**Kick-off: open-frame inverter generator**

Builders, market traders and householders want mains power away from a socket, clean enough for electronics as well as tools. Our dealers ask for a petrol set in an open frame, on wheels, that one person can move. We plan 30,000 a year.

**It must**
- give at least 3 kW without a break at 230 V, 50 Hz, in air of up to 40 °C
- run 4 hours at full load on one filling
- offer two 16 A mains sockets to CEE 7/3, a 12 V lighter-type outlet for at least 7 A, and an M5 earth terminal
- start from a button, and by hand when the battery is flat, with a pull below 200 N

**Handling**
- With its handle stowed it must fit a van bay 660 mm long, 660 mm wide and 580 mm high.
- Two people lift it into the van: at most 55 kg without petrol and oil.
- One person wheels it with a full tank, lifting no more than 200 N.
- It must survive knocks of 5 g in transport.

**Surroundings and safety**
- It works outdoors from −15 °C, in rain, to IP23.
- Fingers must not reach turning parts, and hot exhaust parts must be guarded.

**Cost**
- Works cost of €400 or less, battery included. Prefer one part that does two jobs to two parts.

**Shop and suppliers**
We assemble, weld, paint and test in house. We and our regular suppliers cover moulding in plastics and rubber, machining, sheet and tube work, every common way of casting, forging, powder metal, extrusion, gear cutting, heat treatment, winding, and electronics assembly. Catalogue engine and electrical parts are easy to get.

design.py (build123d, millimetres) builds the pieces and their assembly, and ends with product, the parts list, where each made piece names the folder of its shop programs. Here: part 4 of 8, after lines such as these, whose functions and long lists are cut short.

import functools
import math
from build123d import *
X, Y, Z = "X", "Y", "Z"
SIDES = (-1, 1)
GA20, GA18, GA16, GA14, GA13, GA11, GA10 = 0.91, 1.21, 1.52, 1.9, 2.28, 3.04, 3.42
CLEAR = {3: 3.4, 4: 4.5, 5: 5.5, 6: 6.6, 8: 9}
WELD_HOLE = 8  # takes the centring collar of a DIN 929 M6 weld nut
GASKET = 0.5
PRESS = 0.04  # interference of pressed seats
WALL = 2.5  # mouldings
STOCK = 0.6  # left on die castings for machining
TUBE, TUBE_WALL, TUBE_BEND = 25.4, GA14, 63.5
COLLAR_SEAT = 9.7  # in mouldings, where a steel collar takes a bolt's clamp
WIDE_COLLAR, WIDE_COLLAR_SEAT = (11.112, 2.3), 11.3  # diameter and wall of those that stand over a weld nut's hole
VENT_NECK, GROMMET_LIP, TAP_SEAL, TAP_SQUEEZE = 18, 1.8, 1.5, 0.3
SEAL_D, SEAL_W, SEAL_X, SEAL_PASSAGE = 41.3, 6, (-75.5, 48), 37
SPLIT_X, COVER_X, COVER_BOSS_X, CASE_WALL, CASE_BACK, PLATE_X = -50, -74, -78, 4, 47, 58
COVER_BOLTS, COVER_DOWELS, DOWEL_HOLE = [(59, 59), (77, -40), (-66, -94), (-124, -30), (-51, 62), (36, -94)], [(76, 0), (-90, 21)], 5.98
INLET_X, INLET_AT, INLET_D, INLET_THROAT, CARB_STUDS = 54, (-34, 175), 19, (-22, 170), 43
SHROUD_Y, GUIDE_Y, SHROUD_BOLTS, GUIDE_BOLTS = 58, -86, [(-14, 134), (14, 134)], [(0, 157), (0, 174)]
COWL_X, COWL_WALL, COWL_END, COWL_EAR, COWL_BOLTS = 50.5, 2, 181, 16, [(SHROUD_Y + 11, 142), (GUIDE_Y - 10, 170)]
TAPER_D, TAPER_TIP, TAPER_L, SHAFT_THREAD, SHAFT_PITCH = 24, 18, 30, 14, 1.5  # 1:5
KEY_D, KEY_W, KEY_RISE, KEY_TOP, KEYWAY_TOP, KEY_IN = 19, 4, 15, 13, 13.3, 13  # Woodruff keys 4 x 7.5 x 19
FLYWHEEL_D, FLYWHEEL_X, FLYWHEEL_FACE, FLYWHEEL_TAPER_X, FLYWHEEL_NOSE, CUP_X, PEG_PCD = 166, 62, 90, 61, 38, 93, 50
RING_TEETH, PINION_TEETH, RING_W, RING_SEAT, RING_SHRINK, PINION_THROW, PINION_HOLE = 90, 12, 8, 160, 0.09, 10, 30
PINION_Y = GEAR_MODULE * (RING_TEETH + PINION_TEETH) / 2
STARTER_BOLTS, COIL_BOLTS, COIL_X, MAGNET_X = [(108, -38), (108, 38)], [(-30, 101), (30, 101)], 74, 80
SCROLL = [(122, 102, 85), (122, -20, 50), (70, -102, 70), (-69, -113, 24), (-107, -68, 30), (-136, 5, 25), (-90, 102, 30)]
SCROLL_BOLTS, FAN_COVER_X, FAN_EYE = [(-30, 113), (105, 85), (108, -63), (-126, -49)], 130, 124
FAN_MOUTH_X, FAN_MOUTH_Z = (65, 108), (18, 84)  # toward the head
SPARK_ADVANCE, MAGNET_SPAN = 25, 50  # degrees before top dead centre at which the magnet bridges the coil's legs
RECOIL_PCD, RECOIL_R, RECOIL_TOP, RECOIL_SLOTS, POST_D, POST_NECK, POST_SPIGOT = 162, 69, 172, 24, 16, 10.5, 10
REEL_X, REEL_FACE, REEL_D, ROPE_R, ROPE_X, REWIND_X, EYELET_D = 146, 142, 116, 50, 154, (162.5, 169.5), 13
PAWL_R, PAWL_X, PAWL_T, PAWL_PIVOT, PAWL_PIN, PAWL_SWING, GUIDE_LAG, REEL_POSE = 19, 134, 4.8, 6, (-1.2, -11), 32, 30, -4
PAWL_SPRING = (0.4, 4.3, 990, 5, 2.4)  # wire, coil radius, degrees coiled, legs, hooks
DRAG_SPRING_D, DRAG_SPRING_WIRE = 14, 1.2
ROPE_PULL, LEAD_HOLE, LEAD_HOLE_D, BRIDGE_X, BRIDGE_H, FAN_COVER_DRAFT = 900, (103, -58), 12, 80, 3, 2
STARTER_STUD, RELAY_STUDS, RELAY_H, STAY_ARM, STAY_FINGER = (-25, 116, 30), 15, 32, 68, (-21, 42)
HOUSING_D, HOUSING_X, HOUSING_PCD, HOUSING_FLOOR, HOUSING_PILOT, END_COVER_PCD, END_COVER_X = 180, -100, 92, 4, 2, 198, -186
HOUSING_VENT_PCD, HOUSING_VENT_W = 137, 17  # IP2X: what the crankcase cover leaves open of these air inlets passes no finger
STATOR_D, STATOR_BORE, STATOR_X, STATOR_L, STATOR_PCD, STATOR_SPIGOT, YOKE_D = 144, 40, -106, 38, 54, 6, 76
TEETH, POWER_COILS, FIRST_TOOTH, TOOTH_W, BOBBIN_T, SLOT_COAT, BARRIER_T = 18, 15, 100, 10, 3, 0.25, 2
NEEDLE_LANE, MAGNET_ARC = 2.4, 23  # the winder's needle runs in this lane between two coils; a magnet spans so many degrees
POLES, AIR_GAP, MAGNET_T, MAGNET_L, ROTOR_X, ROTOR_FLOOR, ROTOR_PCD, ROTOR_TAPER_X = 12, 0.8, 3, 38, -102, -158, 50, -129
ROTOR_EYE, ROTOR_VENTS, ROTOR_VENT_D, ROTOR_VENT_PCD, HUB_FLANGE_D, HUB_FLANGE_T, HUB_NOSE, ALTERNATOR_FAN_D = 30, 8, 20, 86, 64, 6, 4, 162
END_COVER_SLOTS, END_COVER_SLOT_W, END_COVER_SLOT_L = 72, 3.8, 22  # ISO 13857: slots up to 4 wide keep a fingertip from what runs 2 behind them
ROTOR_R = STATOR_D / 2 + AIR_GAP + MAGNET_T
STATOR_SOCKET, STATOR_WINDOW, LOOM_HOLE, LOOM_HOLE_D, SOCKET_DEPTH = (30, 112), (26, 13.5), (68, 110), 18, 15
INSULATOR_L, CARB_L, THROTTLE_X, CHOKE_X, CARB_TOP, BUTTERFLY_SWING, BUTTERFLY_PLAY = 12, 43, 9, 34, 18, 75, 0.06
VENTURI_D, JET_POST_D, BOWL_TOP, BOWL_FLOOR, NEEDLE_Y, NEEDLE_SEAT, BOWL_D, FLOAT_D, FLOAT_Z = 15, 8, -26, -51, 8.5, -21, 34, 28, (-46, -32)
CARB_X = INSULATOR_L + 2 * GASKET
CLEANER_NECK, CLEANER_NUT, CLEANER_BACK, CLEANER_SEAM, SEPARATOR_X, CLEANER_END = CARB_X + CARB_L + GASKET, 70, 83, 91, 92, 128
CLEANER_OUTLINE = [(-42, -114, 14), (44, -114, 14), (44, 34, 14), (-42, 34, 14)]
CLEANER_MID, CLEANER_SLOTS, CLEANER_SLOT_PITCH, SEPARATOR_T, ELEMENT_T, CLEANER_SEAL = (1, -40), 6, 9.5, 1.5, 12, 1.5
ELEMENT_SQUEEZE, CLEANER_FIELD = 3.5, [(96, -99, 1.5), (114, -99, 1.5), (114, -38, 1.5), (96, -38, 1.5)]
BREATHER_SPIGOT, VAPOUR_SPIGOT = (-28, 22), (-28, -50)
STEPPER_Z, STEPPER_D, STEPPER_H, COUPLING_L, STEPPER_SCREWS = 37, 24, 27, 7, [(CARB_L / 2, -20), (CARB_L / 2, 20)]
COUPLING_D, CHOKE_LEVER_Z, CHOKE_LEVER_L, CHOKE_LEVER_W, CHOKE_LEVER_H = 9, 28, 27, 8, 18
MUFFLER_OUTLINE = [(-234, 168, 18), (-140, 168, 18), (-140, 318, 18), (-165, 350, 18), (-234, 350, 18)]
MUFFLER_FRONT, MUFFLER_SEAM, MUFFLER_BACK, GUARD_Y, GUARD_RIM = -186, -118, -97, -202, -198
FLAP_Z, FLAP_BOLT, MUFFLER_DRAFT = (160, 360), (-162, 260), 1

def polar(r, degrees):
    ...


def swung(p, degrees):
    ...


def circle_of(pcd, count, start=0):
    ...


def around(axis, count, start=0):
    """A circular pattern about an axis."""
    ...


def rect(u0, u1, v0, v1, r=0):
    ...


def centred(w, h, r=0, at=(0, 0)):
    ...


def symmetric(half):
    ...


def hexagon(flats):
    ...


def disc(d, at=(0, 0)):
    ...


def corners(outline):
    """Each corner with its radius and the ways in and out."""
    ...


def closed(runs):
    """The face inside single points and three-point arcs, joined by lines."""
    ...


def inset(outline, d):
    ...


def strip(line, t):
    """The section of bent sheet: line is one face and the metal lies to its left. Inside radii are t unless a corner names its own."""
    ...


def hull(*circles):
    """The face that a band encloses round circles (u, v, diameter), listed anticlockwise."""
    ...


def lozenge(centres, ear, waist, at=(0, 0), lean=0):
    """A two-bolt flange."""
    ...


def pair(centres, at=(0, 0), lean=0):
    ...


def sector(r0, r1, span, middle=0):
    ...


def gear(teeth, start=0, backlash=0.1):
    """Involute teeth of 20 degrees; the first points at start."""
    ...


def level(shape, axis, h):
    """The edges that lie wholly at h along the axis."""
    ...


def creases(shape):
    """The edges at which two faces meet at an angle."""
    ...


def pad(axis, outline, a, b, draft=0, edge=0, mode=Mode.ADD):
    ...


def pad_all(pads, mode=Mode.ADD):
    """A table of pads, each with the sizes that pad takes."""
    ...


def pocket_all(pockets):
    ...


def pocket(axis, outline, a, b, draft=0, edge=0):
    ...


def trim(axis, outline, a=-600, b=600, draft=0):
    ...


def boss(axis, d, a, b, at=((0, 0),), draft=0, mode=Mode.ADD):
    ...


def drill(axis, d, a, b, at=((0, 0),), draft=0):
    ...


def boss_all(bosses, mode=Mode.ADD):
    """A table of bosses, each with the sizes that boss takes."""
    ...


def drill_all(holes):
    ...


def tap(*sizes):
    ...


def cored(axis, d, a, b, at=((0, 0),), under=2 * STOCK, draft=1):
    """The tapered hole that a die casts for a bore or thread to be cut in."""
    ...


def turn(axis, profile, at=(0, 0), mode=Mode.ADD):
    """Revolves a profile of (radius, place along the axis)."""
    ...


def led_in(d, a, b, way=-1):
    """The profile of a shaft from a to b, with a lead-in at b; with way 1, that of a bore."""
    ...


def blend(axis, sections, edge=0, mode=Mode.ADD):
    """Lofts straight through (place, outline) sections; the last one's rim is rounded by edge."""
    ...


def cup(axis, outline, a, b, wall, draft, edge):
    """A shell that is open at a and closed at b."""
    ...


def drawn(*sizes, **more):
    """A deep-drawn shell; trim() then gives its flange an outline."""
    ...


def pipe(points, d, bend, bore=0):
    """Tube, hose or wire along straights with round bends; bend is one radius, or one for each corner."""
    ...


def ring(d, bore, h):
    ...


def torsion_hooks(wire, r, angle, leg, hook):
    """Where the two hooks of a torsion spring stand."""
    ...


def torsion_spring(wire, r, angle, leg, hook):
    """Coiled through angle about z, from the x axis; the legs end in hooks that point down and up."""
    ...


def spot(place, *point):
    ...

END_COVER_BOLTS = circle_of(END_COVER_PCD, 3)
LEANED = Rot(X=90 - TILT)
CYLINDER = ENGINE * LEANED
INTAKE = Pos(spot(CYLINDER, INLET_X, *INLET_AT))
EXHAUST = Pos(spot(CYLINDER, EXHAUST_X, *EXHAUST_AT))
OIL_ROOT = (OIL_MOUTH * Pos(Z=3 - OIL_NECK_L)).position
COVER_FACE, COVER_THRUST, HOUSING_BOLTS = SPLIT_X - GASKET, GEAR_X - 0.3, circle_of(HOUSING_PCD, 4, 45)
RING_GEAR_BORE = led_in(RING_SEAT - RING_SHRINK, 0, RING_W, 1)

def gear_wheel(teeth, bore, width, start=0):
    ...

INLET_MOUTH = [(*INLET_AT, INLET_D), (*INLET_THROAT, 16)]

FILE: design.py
# Each room of the cowl, seen along x and along y: the head's flank, the way under the carburettor, and the way beside it.
COWL_ROOMS = [(rect(GUIDE_Y, SHROUD_Y, 129, COWL_END, 5), [(40, 90), (65, 90), (65, 164, 8), (54, 186), (40, 186)]),
              (rect(-56, SHROUD_Y, 100, COWL_END, 5), [(40, 90), (112, 90), (112, 131, 5), (82, 134, 12), (40, 162)]),
              (rect(2, SHROUD_Y, 100, COWL_END, 5), [(40, 90), (112, 90), (112, 131, 5), (40, 183)])]


def cowl_form(t):
    with BuildPart() as form:
        for outline, roof in COWL_ROOMS:
            with BuildPart() as room:
                pad(X, inset(outline, t), COWL_X, FAN_COVER_X, 1)
                trim(Y, inset(roof, t))
                fillet([e for e in creases(room.part) if e.center().X > COWL_X + 1], COWL_WALL + 1 - t)
    return form.part


def cowl_saddle():
    """The room of the scroll's rim and of the fan cover."""
    with BuildPart() as form:
        with Locations(LEANED.inverse()):
            pad(X, inset(SCROLL, -4.3), COWL_X, PLATE_X + 4, 3.2)
            pad(X, inset(SCROLL, -1.4), PLATE_X + GA20, FAN_COVER_X, FAN_COVER_DRAFT + 1.2)
    return form.part


def make_head_cowl():
    """Sits over the fan cover's mouth, shuts the flank between shroud and air guide, and turns the air into the head's fins"""
    with BuildPart() as part:
        add(cowl_form(0))
        for y, z in COWL_BOLTS:
            pad(X, hull((y, z, COWL_EAR), (y - math.copysign(12, y), z, COWL_EAR)), COWL_X, COWL_X + DUCT_FLANGE, 2)
        add([cowl_form(COWL_WALL), cowl_saddle()], mode=Mode.SUBTRACT)
        drill(X, WIDE_COLLAR_SEAT, COWL_X + DUCT_FLANGE, COWL_X, COWL_BOLTS, 1)
        with Locations(CYLINDER.inverse() * INTAKE):
            pocket(X, hull(*[(y, z, d + gap) for (y, z, d), gap in zip(PORT_FLANGE, (3.5, 3.5, 7, 3.5))]), CARB_X, COWL_X - INLET_X, 1)
    return part.part


# ---------------------------------------------------------------- flywheel, starters and fan cover

FAN_PEGS, RECOIL_BOLTS = circle_of(PEG_PCD, 3), circle_of(RECOIL_PCD, 4, 45)
MAGNET_POCKET, MAGNET_W = rect(-MAGNET_SPAN / 2, MAGNET_SPAN / 2, FLYWHEEL_D / 2 - 10, FLYWHEEL_D / 2 + 10, 4), 16
MAGNET_AT, MAGNET_SCREW = Rot(X=-90 - SPARK_ADVANCE), Pos(MAGNET_X, 0, FLYWHEEL_D / 2 - 0.5)


def taper_r(inward):
    return TAPER_D / 2 - inward * (TAPER_D - TAPER_TIP) / 2 / TAPER_L


def keyway(a, b):
    pocket(X, rect(0, KEYWAY_TOP, -KEY_W / 2, KEY_W / 2), a, b)


@functools.cache
def flywheel_casting():
    stock, r, web = 2, FLYWHEEL_D / 2, FLYWHEEL_FACE - 7
    with BuildPart() as part:
        turn(X, [(0, FLYWHEEL_TAPER_X - stock), (19.5, FLYWHEEL_TAPER_X - stock), (21, web, 4), (64.5, web, 4), (66, FLYWHEEL_X - stock), (r + stock - 0.5, FLYWHEEL_X - stock, 2),
                 (r + stock + 0.5, FLYWHEEL_FACE + stock), (FLYWHEEL_NOSE / 2 + 5, FLYWHEEL_FACE + stock, 3), (FLYWHEEL_NOSE / 2 + 1, CUP_X + stock), (0, CUP_X + stock)])
    return part.part


FLYWHEEL_BACK = [(0, FLYWHEEL_TAPER_X), (40, FLYWHEEL_TAPER_X), (40, FLYWHEEL_X), (RING_SEAT / 2 - 0.5, FLYWHEEL_X), (RING_SEAT / 2, FLYWHEEL_X + 1), (RING_SEAT / 2, FLYWHEEL_X + RING_W)]
FLYWHEEL_FRONT = [(0, CUP_X), (FLYWHEEL_NOSE / 2, CUP_X), (FLYWHEEL_NOSE / 2, FLYWHEEL_FACE), (FLYWHEEL_D / 2, FLYWHEEL_FACE, 1), (FLYWHEEL_D / 2, FLYWHEEL_X + RING_W)]


def make_flywheel():
    """Its keyway lies toward y, and its magnet runs ahead of that by the spark's advance."""
    with BuildPart() as part:
        add(flywheel_casting())
        turn(X, [*FLYWHEEL_BACK, *FLYWHEEL_FRONT[::-1]], mode=Mode.INTERSECT)
        turn(X, [(0, FLYWHEEL_TAPER_X), (taper_r(0), FLYWHEEL_TAPER_X), (taper_r(CUP_X - FLYWHEEL_TAPER_X), CUP_X), (0, CUP_X)], mode=Mode.SUBTRACT)
        keyway(FLYWHEEL_TAPER_X, CUP_X)
        with Locations(Rot(X=-90)):
            drill(X, 6, FLYWHEEL_FACE, FLYWHEEL_FACE - 4.5, FAN_PEGS)
        with Locations(MAGNET_AT):
            pocket(X, MAGNET_POCKET, MAGNET_X - MAGNET_W / 2, FLYWHEEL_FACE)
            drill(Z, 5, 60, FLYWHEEL_D, [(MAGNET_X, 0)])
    return part.part


def make_ignition_magnet():
    with BuildPart() as part:
        pad(X, MAGNET_POCKET, MAGNET_X - MAGNET_W / 2, MAGNET_X + MAGNET_W / 2)
        trim(X, disc(FLYWHEEL_D))
        with Locations(MAGNET_SCREW):
            turn(Z, [(0, 1), (5.6, 1), (5.6, 0), (CLEAR[5] / 2, CLEAR[5] / 2 - 5.6), (CLEAR[5] / 2, -12), (0, -12)], mode=Mode.SUBTRACT)
    return part.part


def make_magnet_screw():
    """ISO 10642 M5 x 16."""
    with BuildPart() as part:
        turn(Z, [(0, 0), (5.6, 0), (2.5, -3.1), (2.5, -16), (0, -16)])
        pocket(Z, hexagon(3), 0, -2)
    return part.part


def make_ring_gear():
    with BuildPart() as part:
        gear_wheel(RING_TEETH, RING_GEAR_BORE, RING_W)
    return part.part


FAN_DISC = 3


def impeller(d, eye, bore, blades, height, way):
    """A disc on z = 0 with backswept blades, rounded at their roots; it turns about z with way 1, and against it with -1."""
    with BuildPart() as wheel:
        boss(Z, d, 0, FAN_DISC, draft=2)
        with around(Z, blades):
            pad(Z, hull((eye / 2, 0, 2.4), (*polar(d / 2 - 2.8, -12 * way), 2.4)), FAN_DISC, height, 0.7)
        fillet([e for e in level(wheel.part, Z, FAN_DISC) if e.length < d], 1.2)
        drill(Z, bore + 0.2, FAN_DISC, 0, draft=2)
    return wheel.part


def make_flywheel_fan():
    with BuildPart() as part:
        add(impeller(FLYWHEEL_D, 104, FLYWHEEL_NOSE + 0.4, 20, 30, -1))
        boss_all((Z, 5.8, 0, end, FAN_PEGS, 1) for end in (-4, FAN_DISC + GA14))
        drill(Z, 2.6, FAN_DISC + GA14, -2, FAN_PEGS, 1)
    return part.part


STARTER_CUP_R, STARTER_CUP_END = 33, PAWL_X + 10
CUP_WINDOW = centred(8, 22, 2, (PAWL_X + PAWL_T / 2, 0))


def make_starter_cup():
    with BuildPart() as part:
        turn(X, strip([(SHAFT_THREAD / 2 + 0.2, CUP_X), (STARTER_CUP_R, CUP_X, 3), (STARTER_CUP_R, STARTER_CUP_END)], GA14))
        drill(X, 6, CUP_X, CUP_X + GA14, FAN_PEGS)
        with around(X, 4):
            pocket(Y, CUP_WINDOW, 25, 40)  # the pawls catch here
    return part.part


def make_ignition_coil():
    """In the cylinder's coordinates; its poles stand 0.4 off the flywheel."""
    with BuildPart() as part:
        pad(X, symmetric([(15, 96), (15, 70), (24, 70), (24, 94), (37, 94, 3), (37, 108, 3)]), COIL_X, COIL_X + 8)
        pad(Y, centred(24, 22, 6, (COIL_X + 4, 104)), -14, 14)
        drill(X, FLYWHEEL_D + 0.8, 0, FAN_COVER_X)
        drill(X, CLEAR[6], COIL_X, COIL_X + 8, COIL_BOLTS)
    return part.part


def make_starter_motor():
    with BuildPart() as part:
        pad(X, hull((*STARTER_BOLTS[0], 17), (116, 0, 56), (*STARTER_BOLTS[1], 17), (114, 0, 54)), CASE_BACK, CASE_BACK - 6)
        pad(X, disc(56, (116, 0)), CASE_BACK - 6, -42, edge=5)
        for a, b in ((CASE_BACK - 6, CASE_BACK - 20), (-16, -34)):  # drive end and brush end
            pad(X, lozenge(60, 9, 56.6, (116, 0), 60), a, b)
        boss(X, 4, CASE_BACK - 20, -16, pair(61, (116, 0), 60))  # tie bolts
        boss(X, 7, -34, -37, pair(61, (116, 0), 60))
        boss(Z, 12, 20, STARTER_STUD[2], [STARTER_STUD[:2]])
        boss(Z, 6, 20, STARTER_STUD[2] + 10, [STARTER_STUD[:2]])
        drill(X, CLEAR[6], CASE_BACK, CASE_BACK - 6, STARTER_BOLTS)
        drill(X, 10, CASE_BACK, CASE_BACK - 30, [(PINION_Y, 0)])
    return part.part


def make_starter_shaft():
    """The pinion runs out along it to a collar."""
    with BuildPart() as part:
        boss(X, 9.94, CASE_BACK - 30, FLYWHEEL_X + RING_W)
        boss(X, 14, CASE_BACK + 1, FLYWHEEL_X - PINION_THROW)
        boss(X, 14, FLYWHEEL_X + RING_W - 0.5, FLYWHEEL_X + RING_W + 3)
    return part.part


def make_starter_pinion():
    with BuildPart() as part:
        pad(X, gear(PINION_TEETH, 180 / PINION_TEETH, 0.7), FLYWHEEL_X - PINION_THROW, FLYWHEEL_X - PINION_THROW + RING_W - 0.5)
        drill(X, 10, CASE_BACK, FLYWHEEL_X)
    return part.part


FAN_COVER_DRAW = (X, SCROLL, PLATE_X, FAN_COVER_X, GA20, FAN_COVER_DRAFT, 9)
FAN_MOUTH = (Y, rect(*FAN_MOUTH_X, *FAN_MOUTH_Z, 6), -140, -90)


def make_fan_cover():
    with BuildPart() as rim:
        pad(X, inset(SCROLL, -3), PLATE_X - 1, FAN_COVER_X + 1)
        for y, z in SCROLL_BOLTS:
            pad(X, hull((y, z, 17), (0.85 * y, 0.85 * z, 26)), PLATE_X - 1, FAN_COVER_X + 1)
    with BuildPart() as part:
        drawn(*FAN_COVER_DRAW)
        add(rim.part, mode=Mode.INTERSECT)
        drill(X, FAN_EYE, FAN_COVER_X - 2, FAN_COVER_X)
        drill(X, WELD_HOLE, FAN_COVER_X - 2, FAN_COVER_X, RECOIL_BOLTS)
        drill(X, CLEAR[6], PLATE_X, PLATE_X + 2, SCROLL_BOLTS)
        drill(Z, LEAD_HOLE_D, 90, 110, [LEAD_HOLE])
        pocket(*FAN_MOUTH)
    return part.part


def make_grommet(hole, bore, wall):
    """The origin is in the middle of the wall."""
    r, grip = hole / 2, wall / 2
    half = [(bore / 2, grip + GROMMET_LIP, 0.8), (r + 2, grip + GROMMET_LIP, 1), (r + 2, grip), (r, grip)]
    with BuildPart() as part:
        turn(Z, [*half, *[(p[0], -p[1], *p[2:]) for p in half[::-1]]])
    return part.part


def on_scroll(x, side, along):
    """A place so far along one side of the fan cover's drafted wall, with z outward."""
    corner, radius, way_in, way = list(corners(SCROLL))[side]
    return Pos(PLATE_X + GA20, corner.X, corner.Y) * Rot(X=math.degrees(math.atan2(way.Y, way.X))) * Rot(Y=FAN_COVER_DRAFT) * Pos(x - PLATE_X - GA20, along, 0)


LEAD_GROMMET = on_scroll(LEAD_HOLE[0], -1, LEAD_HOLE[1] - SCROLL[-1][0]) * Pos(0, 0, -GA20 / 2)
LOOM_BRIDGES = [on_scroll(BRIDGE_X, *place) for place in ((-1, 70), (-1, 114), (0, 97), (1, 40), (2, 60), (2, 114))]
LOOM_BRIDGES += [on_scroll(BRIDGE_X - 13, 0, 97), on_scroll(BRIDGE_X + 28, -1, STATOR_SOCKET[0] - SCROLL[-1][0]) * Rot(Z=90)]


def make_loom_bridge():
    """Takes a cable tie"""
    with BuildPart() as part:
        pad(X, strip(symmetric([(-10, 0), (-4, 0), (-4, BRIDGE_H)]), GA20), -3, 3)
    return part.part


RECOIL_INSIDE = [(POST_SPIGOT / 2, RECOIL_TOP - GA18), (RECOIL_R - 2, RECOIL_TOP - GA18, 3), (RECOIL_R, FAN_COVER_X, 2.5), (RECOIL_PCD / 2 + 9, FAN_COVER_X)]
RECOIL_SLOT, RECOIL_VENT_X, RECOIL_VENT_D = hull((50, 0, 8), (57.5, 0, 9.5)), FAN_COVER_X + 10, 10
EYELET = Rot(X=-43) * Pos(ROPE_X, 0, RECOIL_R - 0.57) * Rot(Y=2.8)


def make_recoil_housing():
    with BuildPart() as part:
        turn(X, strip(RECOIL_INSIDE, GA18))
        with around(X, RECOIL_SLOTS):  # air inlets
            pocket(X, RECOIL_SLOT, RECOIL_TOP, RECOIL_TOP - 2)
            drill(Y, RECOIL_VENT_D, RECOIL_R - 6, RECOIL_R + 4, [(RECOIL_VENT_X, 0)])
        with Locations(EYELET):
            drill(Z, EYELET_D, -3, 3)
        drill(X, CLEAR[6], FAN_COVER_X, FAN_COVER_X + 2, RECOIL_BOLTS)
    return part.part


def make_rope_eyelet():
    """Its flange lies inside the housing, and its rim is rolled over outside."""
    r, grip = EYELET_D / 2, 1.15
    with BuildPart() as part:
        turn(Z, [(5, -grip - 1, 1), (r + 2, -grip - 1), (r + 2, -grip), (r, -grip), (r, 0.6), (r + 1.2, 0.6), (r + 1.2, 1.5, 0.6), (5, 1.5, 1)])
    return part.part


GUIDE_X = PAWL_X - 0.3
POST_END, POST_TOP = GUIDE_X - GA16, RECOIL_TOP + GA13
POST_PROFILE = [(0, POST_END), (POST_NECK / 2, POST_END), (POST_NECK / 2, REEL_FACE, 0.3), (POST_D / 2, REEL_FACE, 0.3), (POST_D / 2, RECOIL_TOP - GA18, 0.3),
                (POST_SPIGOT / 2 - 0.05, RECOIL_TOP - GA18), (POST_SPIGOT / 2 - 0.05, POST_TOP), (0, POST_TOP)]
POST_TAP, POST_SLOT = (X, 6, POST_END, POST_END + 14), 1.2


def make_recoil_post():
    with BuildPart() as part:
        turn(X, POST_PROFILE)
        tap(*POST_TAP)
        pocket(X, centred(2 * POST_D, POST_SLOT), POST_TOP, REWIND_X[0] - 0.3)  # for the rewind spring's inner hook
    return part.part


def make_post_plate():
    """Spreads the rope's pull from the post into the housing"""
    return ring(56, POST_SPIGOT, GA13)


PAWLS = [Rot(X=a) * Pos(PAWL_X, PAWL_R, 0) for a in (0, 180)]
PAWL_SPRING_LEAN = -47
PAWL_HOOK, REEL_HOOK = [swung(p, PAWL_SPRING_LEAN) for p in torsion_hooks(*PAWL_SPRING)]
REEL_DRUM, REEL_BACK = ROPE_R - 6, ROPE_X + 8


def make_recoil_reel():
    r, bore, top, web = REEL_D / 2, POST_D / 2 + 0.12, RECOIL_TOP - GA18 - 0.3, REEL_FACE + 3
    with BuildPart() as rib:  # the rewind spring lies on six of these
        pad(X, rect(10, REEL_DRUM - 2, -1.1, 1.1), web, REEL_BACK, 0.7)
        pocket(Z, rect(REEL_FACE, REEL_X + 1, 26.5, r), -2, 2)
    with BuildPart() as part:
        turn(X, [(bore, REEL_FACE), (28, REEL_FACE, 1), (28.3, REEL_X, 1), (r, REEL_X), (r, REEL_X + 2.2), (REEL_DRUM, REEL_X + 3, 1), (REEL_DRUM, REEL_BACK - 3, 1), (r, REEL_BACK - 2.2),
                 (r, REEL_BACK), (REEL_DRUM, REEL_BACK, 0.6), (REEL_DRUM - 0.2, top), (REEL_DRUM - 3, top), (REEL_DRUM - 3.3, REEL_X + 3, 1), (25.5, REEL_X + 3, 1), (25.2, web, 1),
                 (11.2, web, 1), (10.9, REEL_BACK), (bore + 0.2, REEL_BACK)])
        with around(X, 6, 30):
            add(rib.part)
        with Locations(*PAWLS):
            boss(X, 7.7, REEL_FACE - PAWL_X, PAWL_T + 0.15, draft=1)
            boss(X, PAWL_PIVOT, PAWL_T + 1, -0.1, draft=0.6)
            drill(X, 2.6, web - PAWL_X, 2, draft=1)
            drill(X, 1.5, REEL_FACE - PAWL_X, web - PAWL_X, [swung(REEL_HOOK, -4.5)], 1)
        drill(X, 5, REEL_X, REEL_X + 3.5, [(0, ROPE_R - 1)], 1)  # the rope's knot
        pocket(X, centred(6, 1.8, at=(REEL_DRUM - 1.5, 0)), top, REWIND_X[0], 2)  # for the rewind spring's outer hook
    return part.part


def make_rewind_spring():
    """A flat spiral of half turns, hooked in the post and in the reel's wall."""
    outer = REEL_DRUM - 3.8
    radii = [POST_D / 2, POST_D / 2, 14, 20, 25, 29, 33, 36, 38.5, outer, outer]
    with BuildPart() as part:
        faces = []
        for t in (0, 0.6):
            ends = [(-1) ** k * (r + t) for k, r in enumerate(radii)]
            faces.append([[(a, 0), ((a + b) / 2, (b - a) / 2), (b, 0)] for a, b in zip(ends, ends[1:])])
        pad(X, closed(faces[0] + [run[::-1] for run in faces[1][::-1]]), *REWIND_X)
        for a, b in ((4, POST_D / 2 + 0.6), (outer, REEL_DRUM)):
            pad(X, rect(a, b, -0.3, 0.3), *REWIND_X)
    return part.part


PAWL_PIN_D = 3.2


def make_pawl():
    with BuildPart() as part:
        pad(X, hull((0, 0, 10.5), (-2, -18, 5)), 0, PAWL_T)
        boss(X, PAWL_PIN_D, 0, -2.2, [PAWL_PIN])
        drill(X, PAWL_PIVOT + 0.2, 0, PAWL_T)
        drill(X, 1.6, 0, PAWL_T, [swung(PAWL_HOOK, 5)])
    return part.part


def make_pawl_spring():
    with BuildPart() as part:
        torsion_spring(*PAWL_SPRING)
    return part.part


GUIDE_SLOT = [tuple(spot(Rot(X=-share * GUIDE_LAG) * PAWLS[0] * Rot(X=share * PAWL_SWING), 0, *PAWL_PIN))[1:] for share in (0, 1)]


def make_pawl_guide():
    """Its spring holds it back as the reel starts to turn, and its slots throw the pawls out."""
    with BuildPart() as part:
        boss(X, 60, POST_END, GUIDE_X)
        drill(X, POST_NECK + 0.2, POST_END, GUIDE_X)
        with around(X, 2):
            pocket(X, hull(*[(*end, PAWL_PIN_D + 0.2) for end in GUIDE_SLOT]), POST_END, GUIDE_X)
    return part.part


def make_drag_spring():
    return ring(DRAG_SPRING_D, DRAG_SPRING_D - 2 * DRAG_SPRING_WIRE, REEL_FACE - GUIDE_X)


GRIP_SECTIONS, GRIP_MOUTH, GRIP_END = [(0, centred(14, 16, 6)), (9, centred(16, 26, 6.5)), (16, centred(22, 68, 8))], centred(14.6, 60.6, 5), 30


def make_starter_grip():
    """The origin is where the rope enters it."""
    waist, outline = GRIP_SECTIONS[-1]
    with BuildPart() as part:
        blend(Y, GRIP_SECTIONS)
        pad(Y, outline, waist, GRIP_END, 2, 2.5)
        boss(Y, 7.6, 0, -6, draft=1)  # seats in the fascia's eye
        blend(Y, [(3.5, centred(8, 12, 3.5)), (11, centred(10, 21, 4)), (18.5, centred(14, 60, 5)), (GRIP_END, GRIP_MOUTH)], mode=Mode.SUBTRACT)
        drill(Y, 4.7, 4, -6, draft=1)
    return part.part


def make_grip_cap():
    """Closes the grip over the rope's knot."""
    with BuildPart() as part:
        pad(Y, GRIP_MOUTH, GRIP_END, GRIP_END - 7, 1.5)
        boss(Y, 2, GRIP_END, GRIP_END - 6, [(side * (GRIP_MOUTH[1][0] - 0.85), 16 * k) for side in SIDES for k in range(-1, 2)], 1.5)  # crush ribs
        pocket(Y, inset(GRIP_MOUTH, 1.4), GRIP_END - 7, GRIP_END - 1.8, 1, 0.8)
    return part.part


# ---------------------------------------------------------------- alternator

STATOR_BOLTS, ROTOR_BOLTS, ROTOR_AIR = circle_of(STATOR_PCD, 3), circle_of(ROTOR_PCD, 4, 45), circle_of(ROTOR_VENT_PCD, ROTOR_VENTS)
STATOR_TAPS, END_COVER_TAPS = (X, 6, STATOR_X, STATOR_X + 14, STATOR_BOLTS), (X, 5, HOUSING_X, HOUSING_X + 9, END_COVER_BOLTS)
GROMMET_ANGLE = -67
STATOR_GROMMET, STATOR_GROMMET_D = Rot(X=GROMMET_ANGLE) * Pos(HOUSING_X + 9, 0, HOUSING_D / 2 - 2.3) * Rot(Y=5), 12


@functools.cache
def end_housing_casting():
    r, back, floor, shoulder = HOUSING_D / 2, COVER_BOSS_X, COVER_BOSS_X - HOUSING_FLOOR, STATOR_X - STOCK
    with BuildPart() as part:
        turn(X, [(17.6, back + HOUSING_PILOT), (SEAL_D / 2 + STOCK, back + HOUSING_PILOT), (SEAL_D / 2 + 1, back + STOCK), (54, back + STOCK), (56, back - 0.5), (r - 1.9, back - 0.5, 3),
                 (r, HOUSING_X), (r - 3, HOUSING_X), (r - 4.6, floor, 1), (23, floor, 1.5), (22.3, shoulder), (STATOR_BORE / 2 + 0.9, shoulder),
                 (STATOR_BORE / 2 + STOCK, STATOR_X - STATOR_SPIGOT), (16.8, STATOR_X - STATOR_SPIGOT)])
        boss(X, 13, floor, shoulder, STATOR_BOLTS, 1.5)
        for y, z in END_COVER_BOLTS:
            pad(X, hull((y, z, 12), (0.93 * y, 0.93 * z, 10)), *END_COVER_TAPS[2:4], 1.5)
        with around(X, 3, 60):
            pad(X, rect(21, 36, -1.8, 1.8), floor, floor - 12, 2)  # ribs
        with around(X, 8):
            pocket(X, hull(*[(*polar(HOUSING_VENT_PCD / 2, side * 7), HOUSING_VENT_W) for side in SIDES]), back, floor - 0.5, 3)  # air inlets
        drill(X, 20, back, floor - 0.5, [*COVER_BOLTS[:2], COVER_BOLTS[4]], 3)  # clear three bolts' heads
        drill(X, 27, back, floor - 3, [(OIL_ROOT.Y, OIL_ROOT.Z)], 3)  # clears the oil neck
        drill(X, CLEAR[8] + 0.4, floor, back + STOCK, HOUSING_BOLTS, 2.5)
        drill(*cored(*STATOR_TAPS, under=1.6))
        drill(X, 7, back + STOCK, floor - 3, STATOR_BOLTS, 3)
    return part.part


SPIGOT_PLAY = 0.05
PILOT_SEAT = led_in(SEAL_D - SPIGOT_PLAY, COVER_BOSS_X, COVER_BOSS_X + HOUSING_PILOT)
STATOR_SEAT = led_in(STATOR_BORE - SPIGOT_PLAY, STATOR_X, STATOR_X - STATOR_SPIGOT)


def make_end_housing():
    with BuildPart() as part:
        add(end_housing_casting())
        for spigot, face in ((PILOT_SEAT, 58), (STATOR_SEAT, 38)):
            turn(X, [*spigot, (face, spigot[-1][1]), (face, spigot[0][1])], mode=Mode.SUBTRACT)
        tap(*STATOR_TAPS)
        drill(*END_COVER_TAPS)
        with Locations(STATOR_GROMMET):
            drill(Z, STATOR_GROMMET_D, -3, 3)
    return part.part


SHOE_R = STATOR_D / 2 - 4
TOOTH_H, SLOT_ANGLE = STATOR_L + 2 * BOBBIN_T, 180 / TEETH
# A coil's inner and outer end: radius, width, and build over the tooth's ends. Its flanks leave the needle's lane free.
POWER_COIL, AUXILIARY_COIL = [[(r, 2 * r * math.tan(math.radians(SLOT_ANGLE)) - NEEDLE_LANE / math.cos(math.radians(SLOT_ANGLE)), build) for r, build in ends]
                              for ends in (((YOKE_D / 2 + 6, 3), (SHOE_R - 0.5, 6)), ((YOKE_D / 2 + 8, 3), (SHOE_R - 5, 4.5)))]


def stator_star(a, b, bore):
    boss(Z, YOKE_D, a, b)
    with around(Z, TEETH):
        pad(Z, closed([[(YOKE_D / 2 - 2, -TOOTH_W / 2)], [(SHOE_R, -TOOTH_W / 2)], [polar(SHOE_R + 2.5, -8)], [polar(STATOR_D / 2, k) for k in (-8, 0, 8)],
                       [polar(SHOE_R + 2.5, 8)], [(SHOE_R, TOOTH_W / 2)], [(YOKE_D / 2 - 2, TOOTH_W / 2)]]), a, b)
    drill(Z, bore, a, b)


def make_stator_core():
    """Its slots are insulated with fused epoxy, SLOT_COAT thick, for which the coils leave room; its bore and its pole faces stay bare."""
    with BuildPart() as part:
        stator_star(-STATOR_L / 2, STATOR_L / 2, STATOR_BORE)
        drill(Z, CLEAR[6], -STATOR_L, STATOR_L, STATOR_BOLTS)
    return part.part


def make_stator_insulator():
    """Its ring and its posts keep the coils' ends on the teeth."""
    top = STATOR_L / 2 + BOBBIN_T
    with BuildPart() as part:
        stator_star(STATOR_L / 2, top, YOKE_D - 6)
        turn(Z, [(YOKE_D / 2 - 2, top), (YOKE_D / 2 - 0.4, top), (YOKE_D / 2 - 0.5, top + 4), (YOKE_D / 2 - 1.9, top + 4)])
        with around(Z, TEETH):
            pad(Z, rect(SHOE_R + 0.6, SHOE_R + 2.2, -4, 4), top, top + 6, 1)
    return part.part


def make_coil_barrier():
    """Aramid board, pushed into the needle's lane between the two coils of a slot; it stands 2 beyond their ends."""
    half = [(r, TOOTH_H / 2 + build + 2, 1) for r, (_, width, build) in zip((YOKE_D / 2, STATOR_D / 2 - 0.6), POWER_COIL)]
    with BuildPart() as part:
        pad(Y, [*half, *[(r, -z, edge) for r, z, edge in half[::-1]]], -BARRIER_T / 2, BARRIER_T / 2)
    return part.part


def tooth_coil(ends):
    """Wound round one tooth, which points along x."""
    blend(X, [(r, centred(width, TOOTH_H + 2 * build, build)) for r, width, build in ends])
    pocket(X, centred(TOOTH_W + 2 * SLOT_COAT, TOOTH_H), 0, STATOR_D)


def make_stator_coil():
    with BuildPart() as part:
        tooth_coil(POWER_COIL)
    return part.part


def make_auxiliary_coil():
    with BuildPart() as part:
        tooth_coil(AUXILIARY_COIL)
    return part.part


def make_rotor_magnet(stock=0):
    with BuildPart() as part:
        pad(Z, sector(ROTOR_R - MAGNET_T - stock, ROTOR_R - 0.03 + stock, MAGNET_ARC), -MAGNET_L / 2, MAGNET_L / 2)
    return part.part


ROTOR_INSIDE = [(ROTOR_R, ROTOR_X), (ROTOR_R, ROTOR_FLOOR, 7), (ROTOR_EYE / 2, ROTOR_FLOOR)]


def make_rotor_cup():
    with BuildPart() as part:
        turn(X, strip(ROTOR_INSIDE, GA11))
        drill(X, CLEAR[6], ROTOR_FLOOR, ROTOR_FLOOR - GA11, ROTOR_BOLTS)
        drill(X, ROTOR_VENT_D, ROTOR_FLOOR, ROTOR_FLOOR - GA11, ROTOR_AIR)
    return part.part


HUB_END_X, HUB_BACK = ROTOR_FLOOR - HUB_NOSE, ROTOR_FLOOR + HUB_FLANGE_T
HUB_INNER = [(0, ROTOR_TAPER_X), (16.5, ROTOR_TAPER_X), (17, ROTOR_TAPER_X - 0.5), (17, HUB_BACK, 2), (HUB_FLANGE_D / 2, HUB_BACK)]
HUB_OUTER = [(0, HUB_END_X), (ROTOR_EYE / 2 - 0.5, HUB_END_X), (ROTOR_EYE / 2 - 0.05, HUB_END_X + 0.5), (ROTOR_EYE / 2 - 0.05, ROTOR_FLOOR), (HUB_FLANGE_D / 2, ROTOR_FLOOR)]


def make_rotor_hub():
    with BuildPart() as part:
        turn(X, [(taper_r(0), ROTOR_TAPER_X), *HUB_INNER[1:], *HUB_OUTER[:0:-1], (taper_r(ROTOR_TAPER_X - HUB_END_X), HUB_END_X)])
        keyway(ROTOR_TAPER_X, HUB_END_X)
        drill(X, 6, ROTOR_FLOOR, HUB_BACK, ROTOR_BOLTS)
    return part.part


def make_alternator_fan():
    """It draws the air through the stator and the rotor's floor."""
    with BuildPart() as part:
        add(impeller(ALTERNATOR_FAN_D, 112, ROTOR_EYE + 2, 16, 20, 1))
        drill_all([(Z, COLLAR_SEAT, FAN_DISC, 0, ROTOR_BOLTS, 1), (Z, ROTOR_VENT_D, FAN_DISC, 0, ROTOR_AIR, 2)])
    return part.part


END_COVER_ROOM = [(0, HOUSING_X), (HOUSING_D / 2 - WALL, HOUSING_X), (HOUSING_D / 2 - 4 - WALL, HOUSING_X - 54),
                  (HOUSING_D / 2 - 4.15 - WALL, END_COVER_X + END_COVER_SLOT_L + 1), (HOUSING_D / 2 - 5.3 - WALL, END_COVER_X + WALL, 5.5), (0, END_COVER_X + WALL)]


def make_alternator_cover():
    """Steps down in three rings; its closed end shrouds the fan's blades, and the air leaves through slots round their tips."""
    r = HOUSING_D / 2
    steps = [p for k in range(3) for p in ((r - 1.4 * k - 0.4, HOUSING_X - 18 * k - 16), (r - 1.4 * k - 1.4, HOUSING_X - 18 * k - 17))]
    with BuildPart() as part:
        turn(X, [(0, HOUSING_X), (r, HOUSING_X), *steps, (r - 5, END_COVER_X, 8), (0, END_COVER_X)])
        for y, z in END_COVER_BOLTS:
            pad(X, hull((y, z, 14), (0.88 * y, 0.88 * z, 18)), HOUSING_X, HOUSING_X - 3)
        pad(X, rect(-r - 0.6, WALL - r, -5, 5), HOUSING_X, HOUSING_X - 3)  # a flat for the gate
        turn(X, END_COVER_ROOM, mode=Mode.SUBTRACT)
        drill(X, CLEAR[5], HOUSING_X, HOUSING_X - 3, END_COVER_BOLTS)
        with around(X, END_COVER_SLOTS, 180 / END_COVER_SLOTS):
            pocket(X, rect(ALTERNATOR_FAN_D / 2 - 5, r, -END_COVER_SLOT_W / 2, END_COVER_SLOT_W / 2), END_COVER_X, END_COVER_X + END_COVER_SLOT_L, 1)
    return part.part


# ---------------------------------------------------------------- intake

def intake_flange(a, b):
    pad(X, lozenge(CARB_STUDS, 13.5, 30), a, b)
    drill(X, INLET_D, a, b)
    drill(X, CLEAR[6], a, b, pair(CARB_STUDS))


def make_intake_gasket():
    with BuildPart() as part:
        intake_flange(0, GASKET)
    return part.part


PORT_LOBE = tuple(spot(LEANED, 0, INLET_THROAT[0] - INLET_AT[0], INLET_THROAT[1] - INLET_AT[1]))[1:]
PORT_FLANGE = [(-CARB_STUDS / 2, 0, 13.5), (*PORT_LOBE, 24), (CARB_STUDS / 2, 0, 13.5), (0, 0, 30)][::-1]
PORT_MOUTH = [(0, 0, INLET_D), (*PORT_LOBE, INLET_MOUTH[1][2])]


def make_port_gasket():
    with BuildPart() as part:
        pad(X, hull(*PORT_FLANGE), 0, GASKET)
        pocket(X, hull(*PORT_MOUTH), 0, GASKET)
        drill(X, CLEAR[6], 0, GASKET, pair(CARB_STUDS))
    return part.part


def make_carburettor_insulator():
    """Its passage widens from the carburettor's bore to the oval port."""
    with BuildPart() as part:
        pad(X, hull(*PORT_FLANGE), 0, INSULATOR_L, 1.5)
        blend(X, [(0, hull(*PORT_MOUTH)), (INSULATOR_L, hull((0, 0, INLET_D - 0.5), (0.2 * PORT_LOBE[0], 0.2 * PORT_LOBE[1], 15)))], mode=Mode.SUBTRACT)
        drill(X, CLEAR[6] + 0.4, 0, INSULATOR_L, pair(CARB_STUDS), 1)
    return part.part


CARB_SHAFTS, CARB_INLET, CARB_VENT = [(THROTTLE_X, 0), (CHOKE_X, 0)], (CARB_L / 2, -17), (3, 14)
CARB_SCREWS, FLOAT_HINGE, IDLE_SCREW, BOWL_DRAIN = [(14, -13), (30, -11.5)], (12.5, BOWL_TOP - 3), (-5, -19), (-8, -9)

def make_carburettor():
    middle = (CARB_L / 2, 0)
    with BuildPart() as part:
        boss(X, 26, 0, CARB_L)
        turn(Z, [(0, BOWL_TOP), (BOWL_D / 2 + 1, BOWL_TOP, 0.6), (BOWL_D / 2 + 1, BOWL_TOP + 4, 1), (15, BOWL_TOP + 5, 2), (14, -5), (0, -5)], middle)
        pad(Y, centred(25, 13, 2.5, (CARB_L / 2, -13.5)), 0, -16.5, 3, 1)
        pad(Y, centred(8, 5, 1, (CARB_L / 2 + 1, -16)), -16, -17.3)  # type pad
        for x in (8, CARB_L - 8):
            pad(X, [(0, BOWL_TOP + 4), (-11, BOWL_TOP + 4), (-17, -8, 3), (-12, 6), (0, 6)], x - 1.2, x + 1.2)  # ribs
        pad(Z, hull((4, -10, 7), (*IDLE_SCREW, 8)), 14, 18, 3, 1)  # the idle screw's lug
        turn(Z, [(0, 18), *[p for z in range(18, 24, 2) for p in ((1.8, z), (2.7, z + 0.6), (2.7, z + 1.4))], (1.8, 24), (0, 24)], IDLE_SCREW)  # its spring
        pad_all([(Z, hull((CHOKE_X, 0, 11), (CHOKE_X + 3, -17, 6)), 11, 13.5),  # the choke's stop
                 (Z, centred(8, 48, 3.5, middle), 5, 10), *((Z, centred(2, 4, at=at), BOWL_TOP, FLOAT_HINGE[1] - 2) for at in pair(9, (CARB_L / 2, FLOAT_HINGE[0])))])
        boss_all([(Z, 6.5, 0, 19, [(CARB_L / 2 - 3, -12)], 2),  # pilot jet's tower
                  (Y, 8, 0, -18.5, CARB_SCREWS), (Y, 5.5, -18.5, -20, CARB_SCREWS),  # mixture screw and jet plug
                  (Z, 4, 11, 19, [(CHOKE_X + 3, -17)]), (Z, JET_POST_D, BOWL_TOP, BOWL_FLOOR + 0.8, [middle]), (Z, 11, 0, CARB_TOP, CARB_SHAFTS), (Z, 7, 6, STEPPER_Z - GA18, STEPPER_SCREWS),
                  (Y, 7, 0, 33, [CARB_INLET]), (Z, 5, CARB_INLET[1], 0, [(CARB_INLET[0], 29.5)]), (Y, 4.5, 0, -32, [CARB_VENT])])
        intake_flange(0, 6)
        intake_flange(CARB_L - 6, CARB_L)
        turn(X, [(r, CARB_L / 2 + x, edge) for x, r, edge in symmetric([(-CARB_L / 2, 0, 0), (-CARB_L / 2, INLET_D / 2, 0), (-3.2, INLET_D / 2, 0), (-1, VENTURI_D / 2, 2)])], mode=Mode.SUBTRACT)
        drill_all([(Z, 5, -12, CARB_TOP, CARB_SHAFTS), (Z, 4, STEPPER_Z, STEPPER_Z - 10, STEPPER_SCREWS), (X, 2, 0, CARB_L, [FLOAT_HINGE]),
                   (Z, 2, 0, BOWL_FLOOR + 2, [middle]), (X, 2.4, CARB_L / 2 - JET_POST_D, CARB_L / 2 + JET_POST_D, [(0, BOWL_FLOOR + 3.5)]),  # main nozzle, fed from the bowl's floor
                   (Y, 3, NEEDLE_Y - 2, 31.2, [CARB_INLET]), (Z, 2.8, CARB_INLET[1], 0, [(CARB_INLET[0], 29.5)]),  # the fuel's way to the needle
                   (Z, 2.4, CARB_INLET[1], NEEDLE_SEAT, [(CARB_L / 2, NEEDLE_Y)]), (Z, 5, NEEDLE_SEAT, BOWL_TOP, [(CARB_L / 2, NEEDLE_Y)])])
        with Locations(*[(x, 0, z) for x, z in CARB_SCREWS]):
            pocket(Y, centred(8, 1), -20, -18.5)
    return part.part


def make_float_bowl():
    middle = (CARB_L / 2, 0)
    with BuildPart() as part:
        turn(Z, strip([(0, BOWL_FLOOR), (BOWL_D / 2 - 1, BOWL_FLOOR, 3), (BOWL_D / 2, BOWL_TOP)], 0.8), middle)
        trim(Z, centred(200, 200), BOWL_TOP - 0.02, BOWL_FLOOR - 1)
        with Locations(middle):
            pad(Z, hexagon(10), BOWL_FLOOR + 0.5, BOWL_FLOOR - 5)
            with Locations(Pos(*BOWL_DRAIN, BOWL_FLOOR + 0.5) * Rot(X=180)):  # drain screw and its spout
                boss(Z, 7, 0, 3)
                pad(Z, hexagon(7), 3, 6.5)
                turn(Z, [(0, 6.5), (2.2, 6.5), (2.2, 11), (2.8, 11), (1.8, 15), (0, 15)])
    return part.part


def make_idle_screw():
    """The carburettor's white knob."""
    with BuildPart() as part:
        turn(Z, [(0, 0), (3.2, 0), (3.2, 7, 1), (0, 7)])
        pocket(Z, centred(8, 1), 7, 5.5)
    return part.part


def make_float():
    with BuildPart() as part:
        turn(Z, rect(JET_POST_D / 2 + 2, FLOAT_D / 2, *FLOAT_Z, 2))
        pad(X, hull((*FLOAT_HINGE, 4), (FLOAT_HINGE[0] - 1, FLOAT_Z[1] - 3, 3)), -3.2, 3.2)
        boss(X, 2, -6.5, 6.5, [FLOAT_HINGE])
    return part.part


def make_float_needle():
    """Stands on the float, which lifts its cone into the seat as the bowl fills"""
    with BuildPart() as part:
        turn(Z, [(0, FLOAT_Z[1]), (1.8, FLOAT_Z[1], 0.5), (1.8, NEEDLE_SEAT - 3), (0, NEEDLE_SEAT - 0.5)])
    return part.part


def make_butterfly():
    """Drawn open. The plate is oval, with its edge cut to fit the bore at the end of its swing."""
    with BuildPart() as part:
        boss(Z, 4.94, -12, CARB_TOP + 1)
        boss(Z, COUPLING_D, CARB_TOP + 0.1, STEPPER_Z - 2)
        with BuildPart():
            with Locations(Rot(Z=-BUTTERFLY_SWING)):
                boss(X, INLET_D - BUTTERFLY_PLAY, -INLET_D, INLET_D)
            trim(Y, centred(2 * INLET_D, 2 * INLET_D), -0.5, 0.5)
        pocket(Z, centred(3, 4), STEPPER_Z, STEPPER_Z - COUPLING_L)
    return part.part


def make_choke_lever():
    """Sits on the choke's coupling; its tip is bent up beside the steppers' cover, for a finger."""
    with BuildPart() as part:
        pad(Y, strip([(0, 0), (CHOKE_LEVER_L, 0), (CHOKE_LEVER_L, CHOKE_LEVER_H)], GA16), -CHOKE_LEVER_W / 2, CHOKE_LEVER_W / 2)
        fillet(part.edges().filter_by(Axis.X).group_by(Axis.Z)[-1], 3)
        boss(Z, COUPLING_D + 6, 0, GA16)
        drill(Z, COUPLING_D - PRESS, 0, GA16)
    return part.part


def make_stepper():
    with BuildPart() as part:
        boss(Z, STEPPER_D, 0, STEPPER_H)
        pad(Z, rect(-7, 7, 0, 13.5), 2, 19)
        drill(Z, 5.1, 0, 10)
    return part.part


def make_stepper_shaft():
    with BuildPart() as part:
        boss(Z, 5.04, -1.5, 10)
        pad(Z, centred(3 + PRESS, 4), 0, -COUPLING_L)
    return part.part


def make_stepper_bracket():
    with BuildPart() as part:
        pad(Z, centred(54, 50, 14, (CARB_L / 2, 0)), -GA18, 0)
        drill(Z, 10, -GA18, 0, CARB_SHAFTS)
        drill(Z, CLEAR[4], -GA18, 0, STEPPER_SCREWS)
    return part.part


STEPPER_BOX, STEPPER_BOX_H = centred(54.5, 32, 6, (CARB_L / 2, 0)), STEPPER_H + 2
STEPPER_NOTCHES = [[(x + u, z, r) for u, z, r in symmetric([(5.7, 0, 0), (5, 14, 1)])] for x, y in CARB_SHAFTS]  # for the leads


def make_stepper_cover():
    with BuildPart() as part:
        pad(Z, centred(12, 50, 5, (CARB_L / 2, 0)), 0, 2)
        cup(Z, STEPPER_BOX, 0, STEPPER_BOX_H, 2, 1, 2.5)
        drill(Z, CLEAR[4], 0, 2, STEPPER_SCREWS)
        for notch in STEPPER_NOTCHES:
            pocket(Y, notch, 13, 18)
    return part.part


CLIP_PLACES = [Pos(0, *CLEANER_MID) * Rot(X=a) * Pos(0, 0, -CLEANER_MID[1]) for a in (0, 180)]
CLIP_EYE, CLIP_BAR = (CLEANER_BACK + 4, 53), (122, 46)
COVER_SEAM = SEPARATOR_X + SEPARATOR_T


def cleaner_lugs(outline, a, b):
    """Two ribs above and two below, for the spring clips; they thin from a to b."""
    with BuildPart() as rib:
        pad(X, rect(-1.8, 1.8, 20, 70), a, b, 0.7)
        trim(Y, outline)
    return [place * Pos(0, side * 5.2, 0) * rib.part for place in CLIP_PLACES for side in SIDES]


@functools.cache
def air_cleaner_base_moulding():
    with BuildPart() as part:
        add(cleaner_lugs([(CLEANER_BACK, 30), (CLEANER_SEAM, 30), (CLEANER_SEAM, 57.3), (CLEANER_BACK, 57, 3)], CLEANER_SEAM, CLEANER_BACK))
        cup(X, CLEANER_OUTLINE, CLEANER_SEAM, CLEANER_BACK, WALL, 1.5, 3)
        pad(X, lozenge(CARB_STUDS, 22, 35), CLEANER_BACK + 1, CLEANER_NECK, 1)
        pocket(X, lozenge(CARB_STUDS, 17, 30), CLEANER_BACK + WALL, CLEANER_NECK + 3, 1)
        boss(X, 14, CLEANER_NECK + 1, CLEANER_NUT, pair(CARB_STUDS), 1)
        boss(X, 9.7, CLEANER_BACK + 1, CLEANER_BACK - 11, [BREATHER_SPIGOT], 0.7)
        boss(X, 4.7, CLEANER_BACK + 1, CLEANER_BACK - 9, [VAPOUR_SPIGOT], 0.7)
        drill(X, 6.4, CLEANER_SEAM, CLEANER_BACK - 11, [BREATHER_SPIGOT], 0.7)
        drill(X, 2.7, CLEANER_SEAM, CLEANER_BACK - 9, [VAPOUR_SPIGOT], 0.7)
        drill(X, INLET_D + 0.2, CLEANER_NECK + 3, CLEANER_NECK, draft=2)
        drill(X, COLLAR_SEAT + 0.2, CLEANER_NUT, CLEANER_NECK, pair(CARB_STUDS), 0.7)
    return part.part


def make_air_cleaner_base():
    with BuildPart() as part:
        add(air_cleaner_base_moulding())
        with Locations(*CLIP_PLACES):
            drill(Y, 2.1, -8, 8, [CLIP_EYE])
    return part.part


def make_air_cleaner_seal():
    """Shuts the clean side off; the clips squeeze it by a third"""
    with BuildPart() as part:
        pad(X, inset(CLEANER_OUTLINE, -0.5), 0, CLEANER_SEAL)
        pocket(X, inset(CLEANER_OUTLINE, WALL + 0.1), 0, CLEANER_SEAL)
    return part.part


def make_air_cleaner_separator():
    with BuildPart() as part:
        for a, b in ((0, -4), (SEPARATOR_T, SEPARATOR_T + 4)):  # its rims locate base and cover
            pad(X, inset(CLEANER_OUTLINE, WALL + 0.15), a, b, 1.5)
            pocket(X, inset(CLEANER_OUTLINE, WALL + 1.6), b, a, 1.5)
        pad(X, CLEANER_OUTLINE, 0, SEPARATOR_T)
        with Locations(*[(0, CLEANER_MID[0] + 23 * i, CLEANER_MID[1] + 26 * j) for i in range(-1, 2) for j in range(-2, 3)]):
            pocket(X, centred(19, 22, 3), 0, SEPARATOR_T)
    return part.part


def make_air_filter_element():
    with BuildPart() as part:
        pad(X, inset(CLEANER_OUTLINE, WALL + 1.5), 0, ELEMENT_T)
    return part.part


def make_air_cleaner_cover():
    (x, z), rim = CLIP_BAR, COVER_SEAM + ELEMENT_T - ELEMENT_SQUEEZE
    catch = [(COVER_SEAM, 30), (x + 1, 30), (x + 1, z - 1.1), (x - 1, z - 1), (x - 1, z + 1), (x - 0.2, z + 1), (x - 4, z + 3), (COVER_SEAM, z + 3.5)]  # the clip's bar snaps into its groove
    with BuildPart() as part:
        add(cleaner_lugs(catch, COVER_SEAM, CLEANER_END))
        cup(X, CLEANER_OUTLINE, COVER_SEAM, CLEANER_END, WALL, 1.5, 5)
        with Locations(*[Pos(0, *CLEANER_MID) * Rot(X=a) for a in (0, 180)]):  # ribs that squeeze the element's rim onto the separator
            pad_all((X, centred(1.8, 8, at=(y, 68)), CLEANER_END - 2.3, rim, 0.7) for y in (-20, 0, 20))
        pad_all((X, centred(8, 1.8, at=(CLEANER_MID[0] + side * 37, 16 - (3 * k + 0.5) * CLEANER_SLOT_PITCH)), CLEANER_END - 2.3, rim, 0.7) for side in SIDES for k in range(5))
        pocket_all((Y, centred(25, 7.5, 0.8, (SEPARATOR_X + 16.5, 16 - k * CLEANER_SLOT_PITCH)), -42.5, -37.5, 2) for k in range(CLEANER_SLOTS))
        pocket(Y, CLEANER_FIELD, -42.5, -41.1, 10)
    return part.part


def make_cleaner_clip():
    half = [(CLIP_EYE[0], 2, CLIP_EYE[1]), (CLIP_EYE[0], 11, CLIP_EYE[1]), (97, 11, 52), (108, 11, 41), (CLIP_BAR[0], 11, CLIP_BAR[1])]
    with BuildPart() as part:
        pipe([*half, *[(x, -y, z) for x, y, z in half[::-1]]], 2, 2.5)
    return part.part


def make_hose_clip():
    """A P-clip; the origin is under its screw."""
    with BuildPart() as part:
        pad(Y, rect(-6, 11, -5, 5), 0, -1)
        boss(Z, 9.6, -5, 5, [(11, -4.8)])
        drill(Z, 8, -5, 5, [(11, -4.8)])
        drill(Y, CLEAR[4], 0, -1)
    return part.part


# ---------------------------------------------------------------- exhaust, in the product's coordinates

EXHAUST_MOUTH = EXHAUST.position
TAIL_FACE, MUFFLER_INLET = GUARD_RIM + 1, (X, TUBE, -135, -150, [tuple(EXHAUST_MOUTH)[1:]])
FRONT_DRAW, BACK_DRAW = [(Y, MUFFLER_OUTLINE, seam, top, GA18, MUFFLER_DRAFT, 9, 3) for seam, top in ((MUFFLER_SEAM, MUFFLER_FRONT), (MUFFLER_SEAM + GA20, MUFFLER_BACK))]
FLANK = Pos(MUFFLER_OUTLINE[0][0], MUFFLER_SEAM - GA18, 0) * Rot(Z=MUFFLER_DRAFT) * Pos(0, GA18 - MUFFLER_SEAM, 0)  # x = 0 is the front shell's outer flank


def muffler_shell(outside, inside):
    add(outside)
    add(inside, mode=Mode.SUBTRACT)
    trim(Y, inset(MUFFLER_OUTLINE, -6))
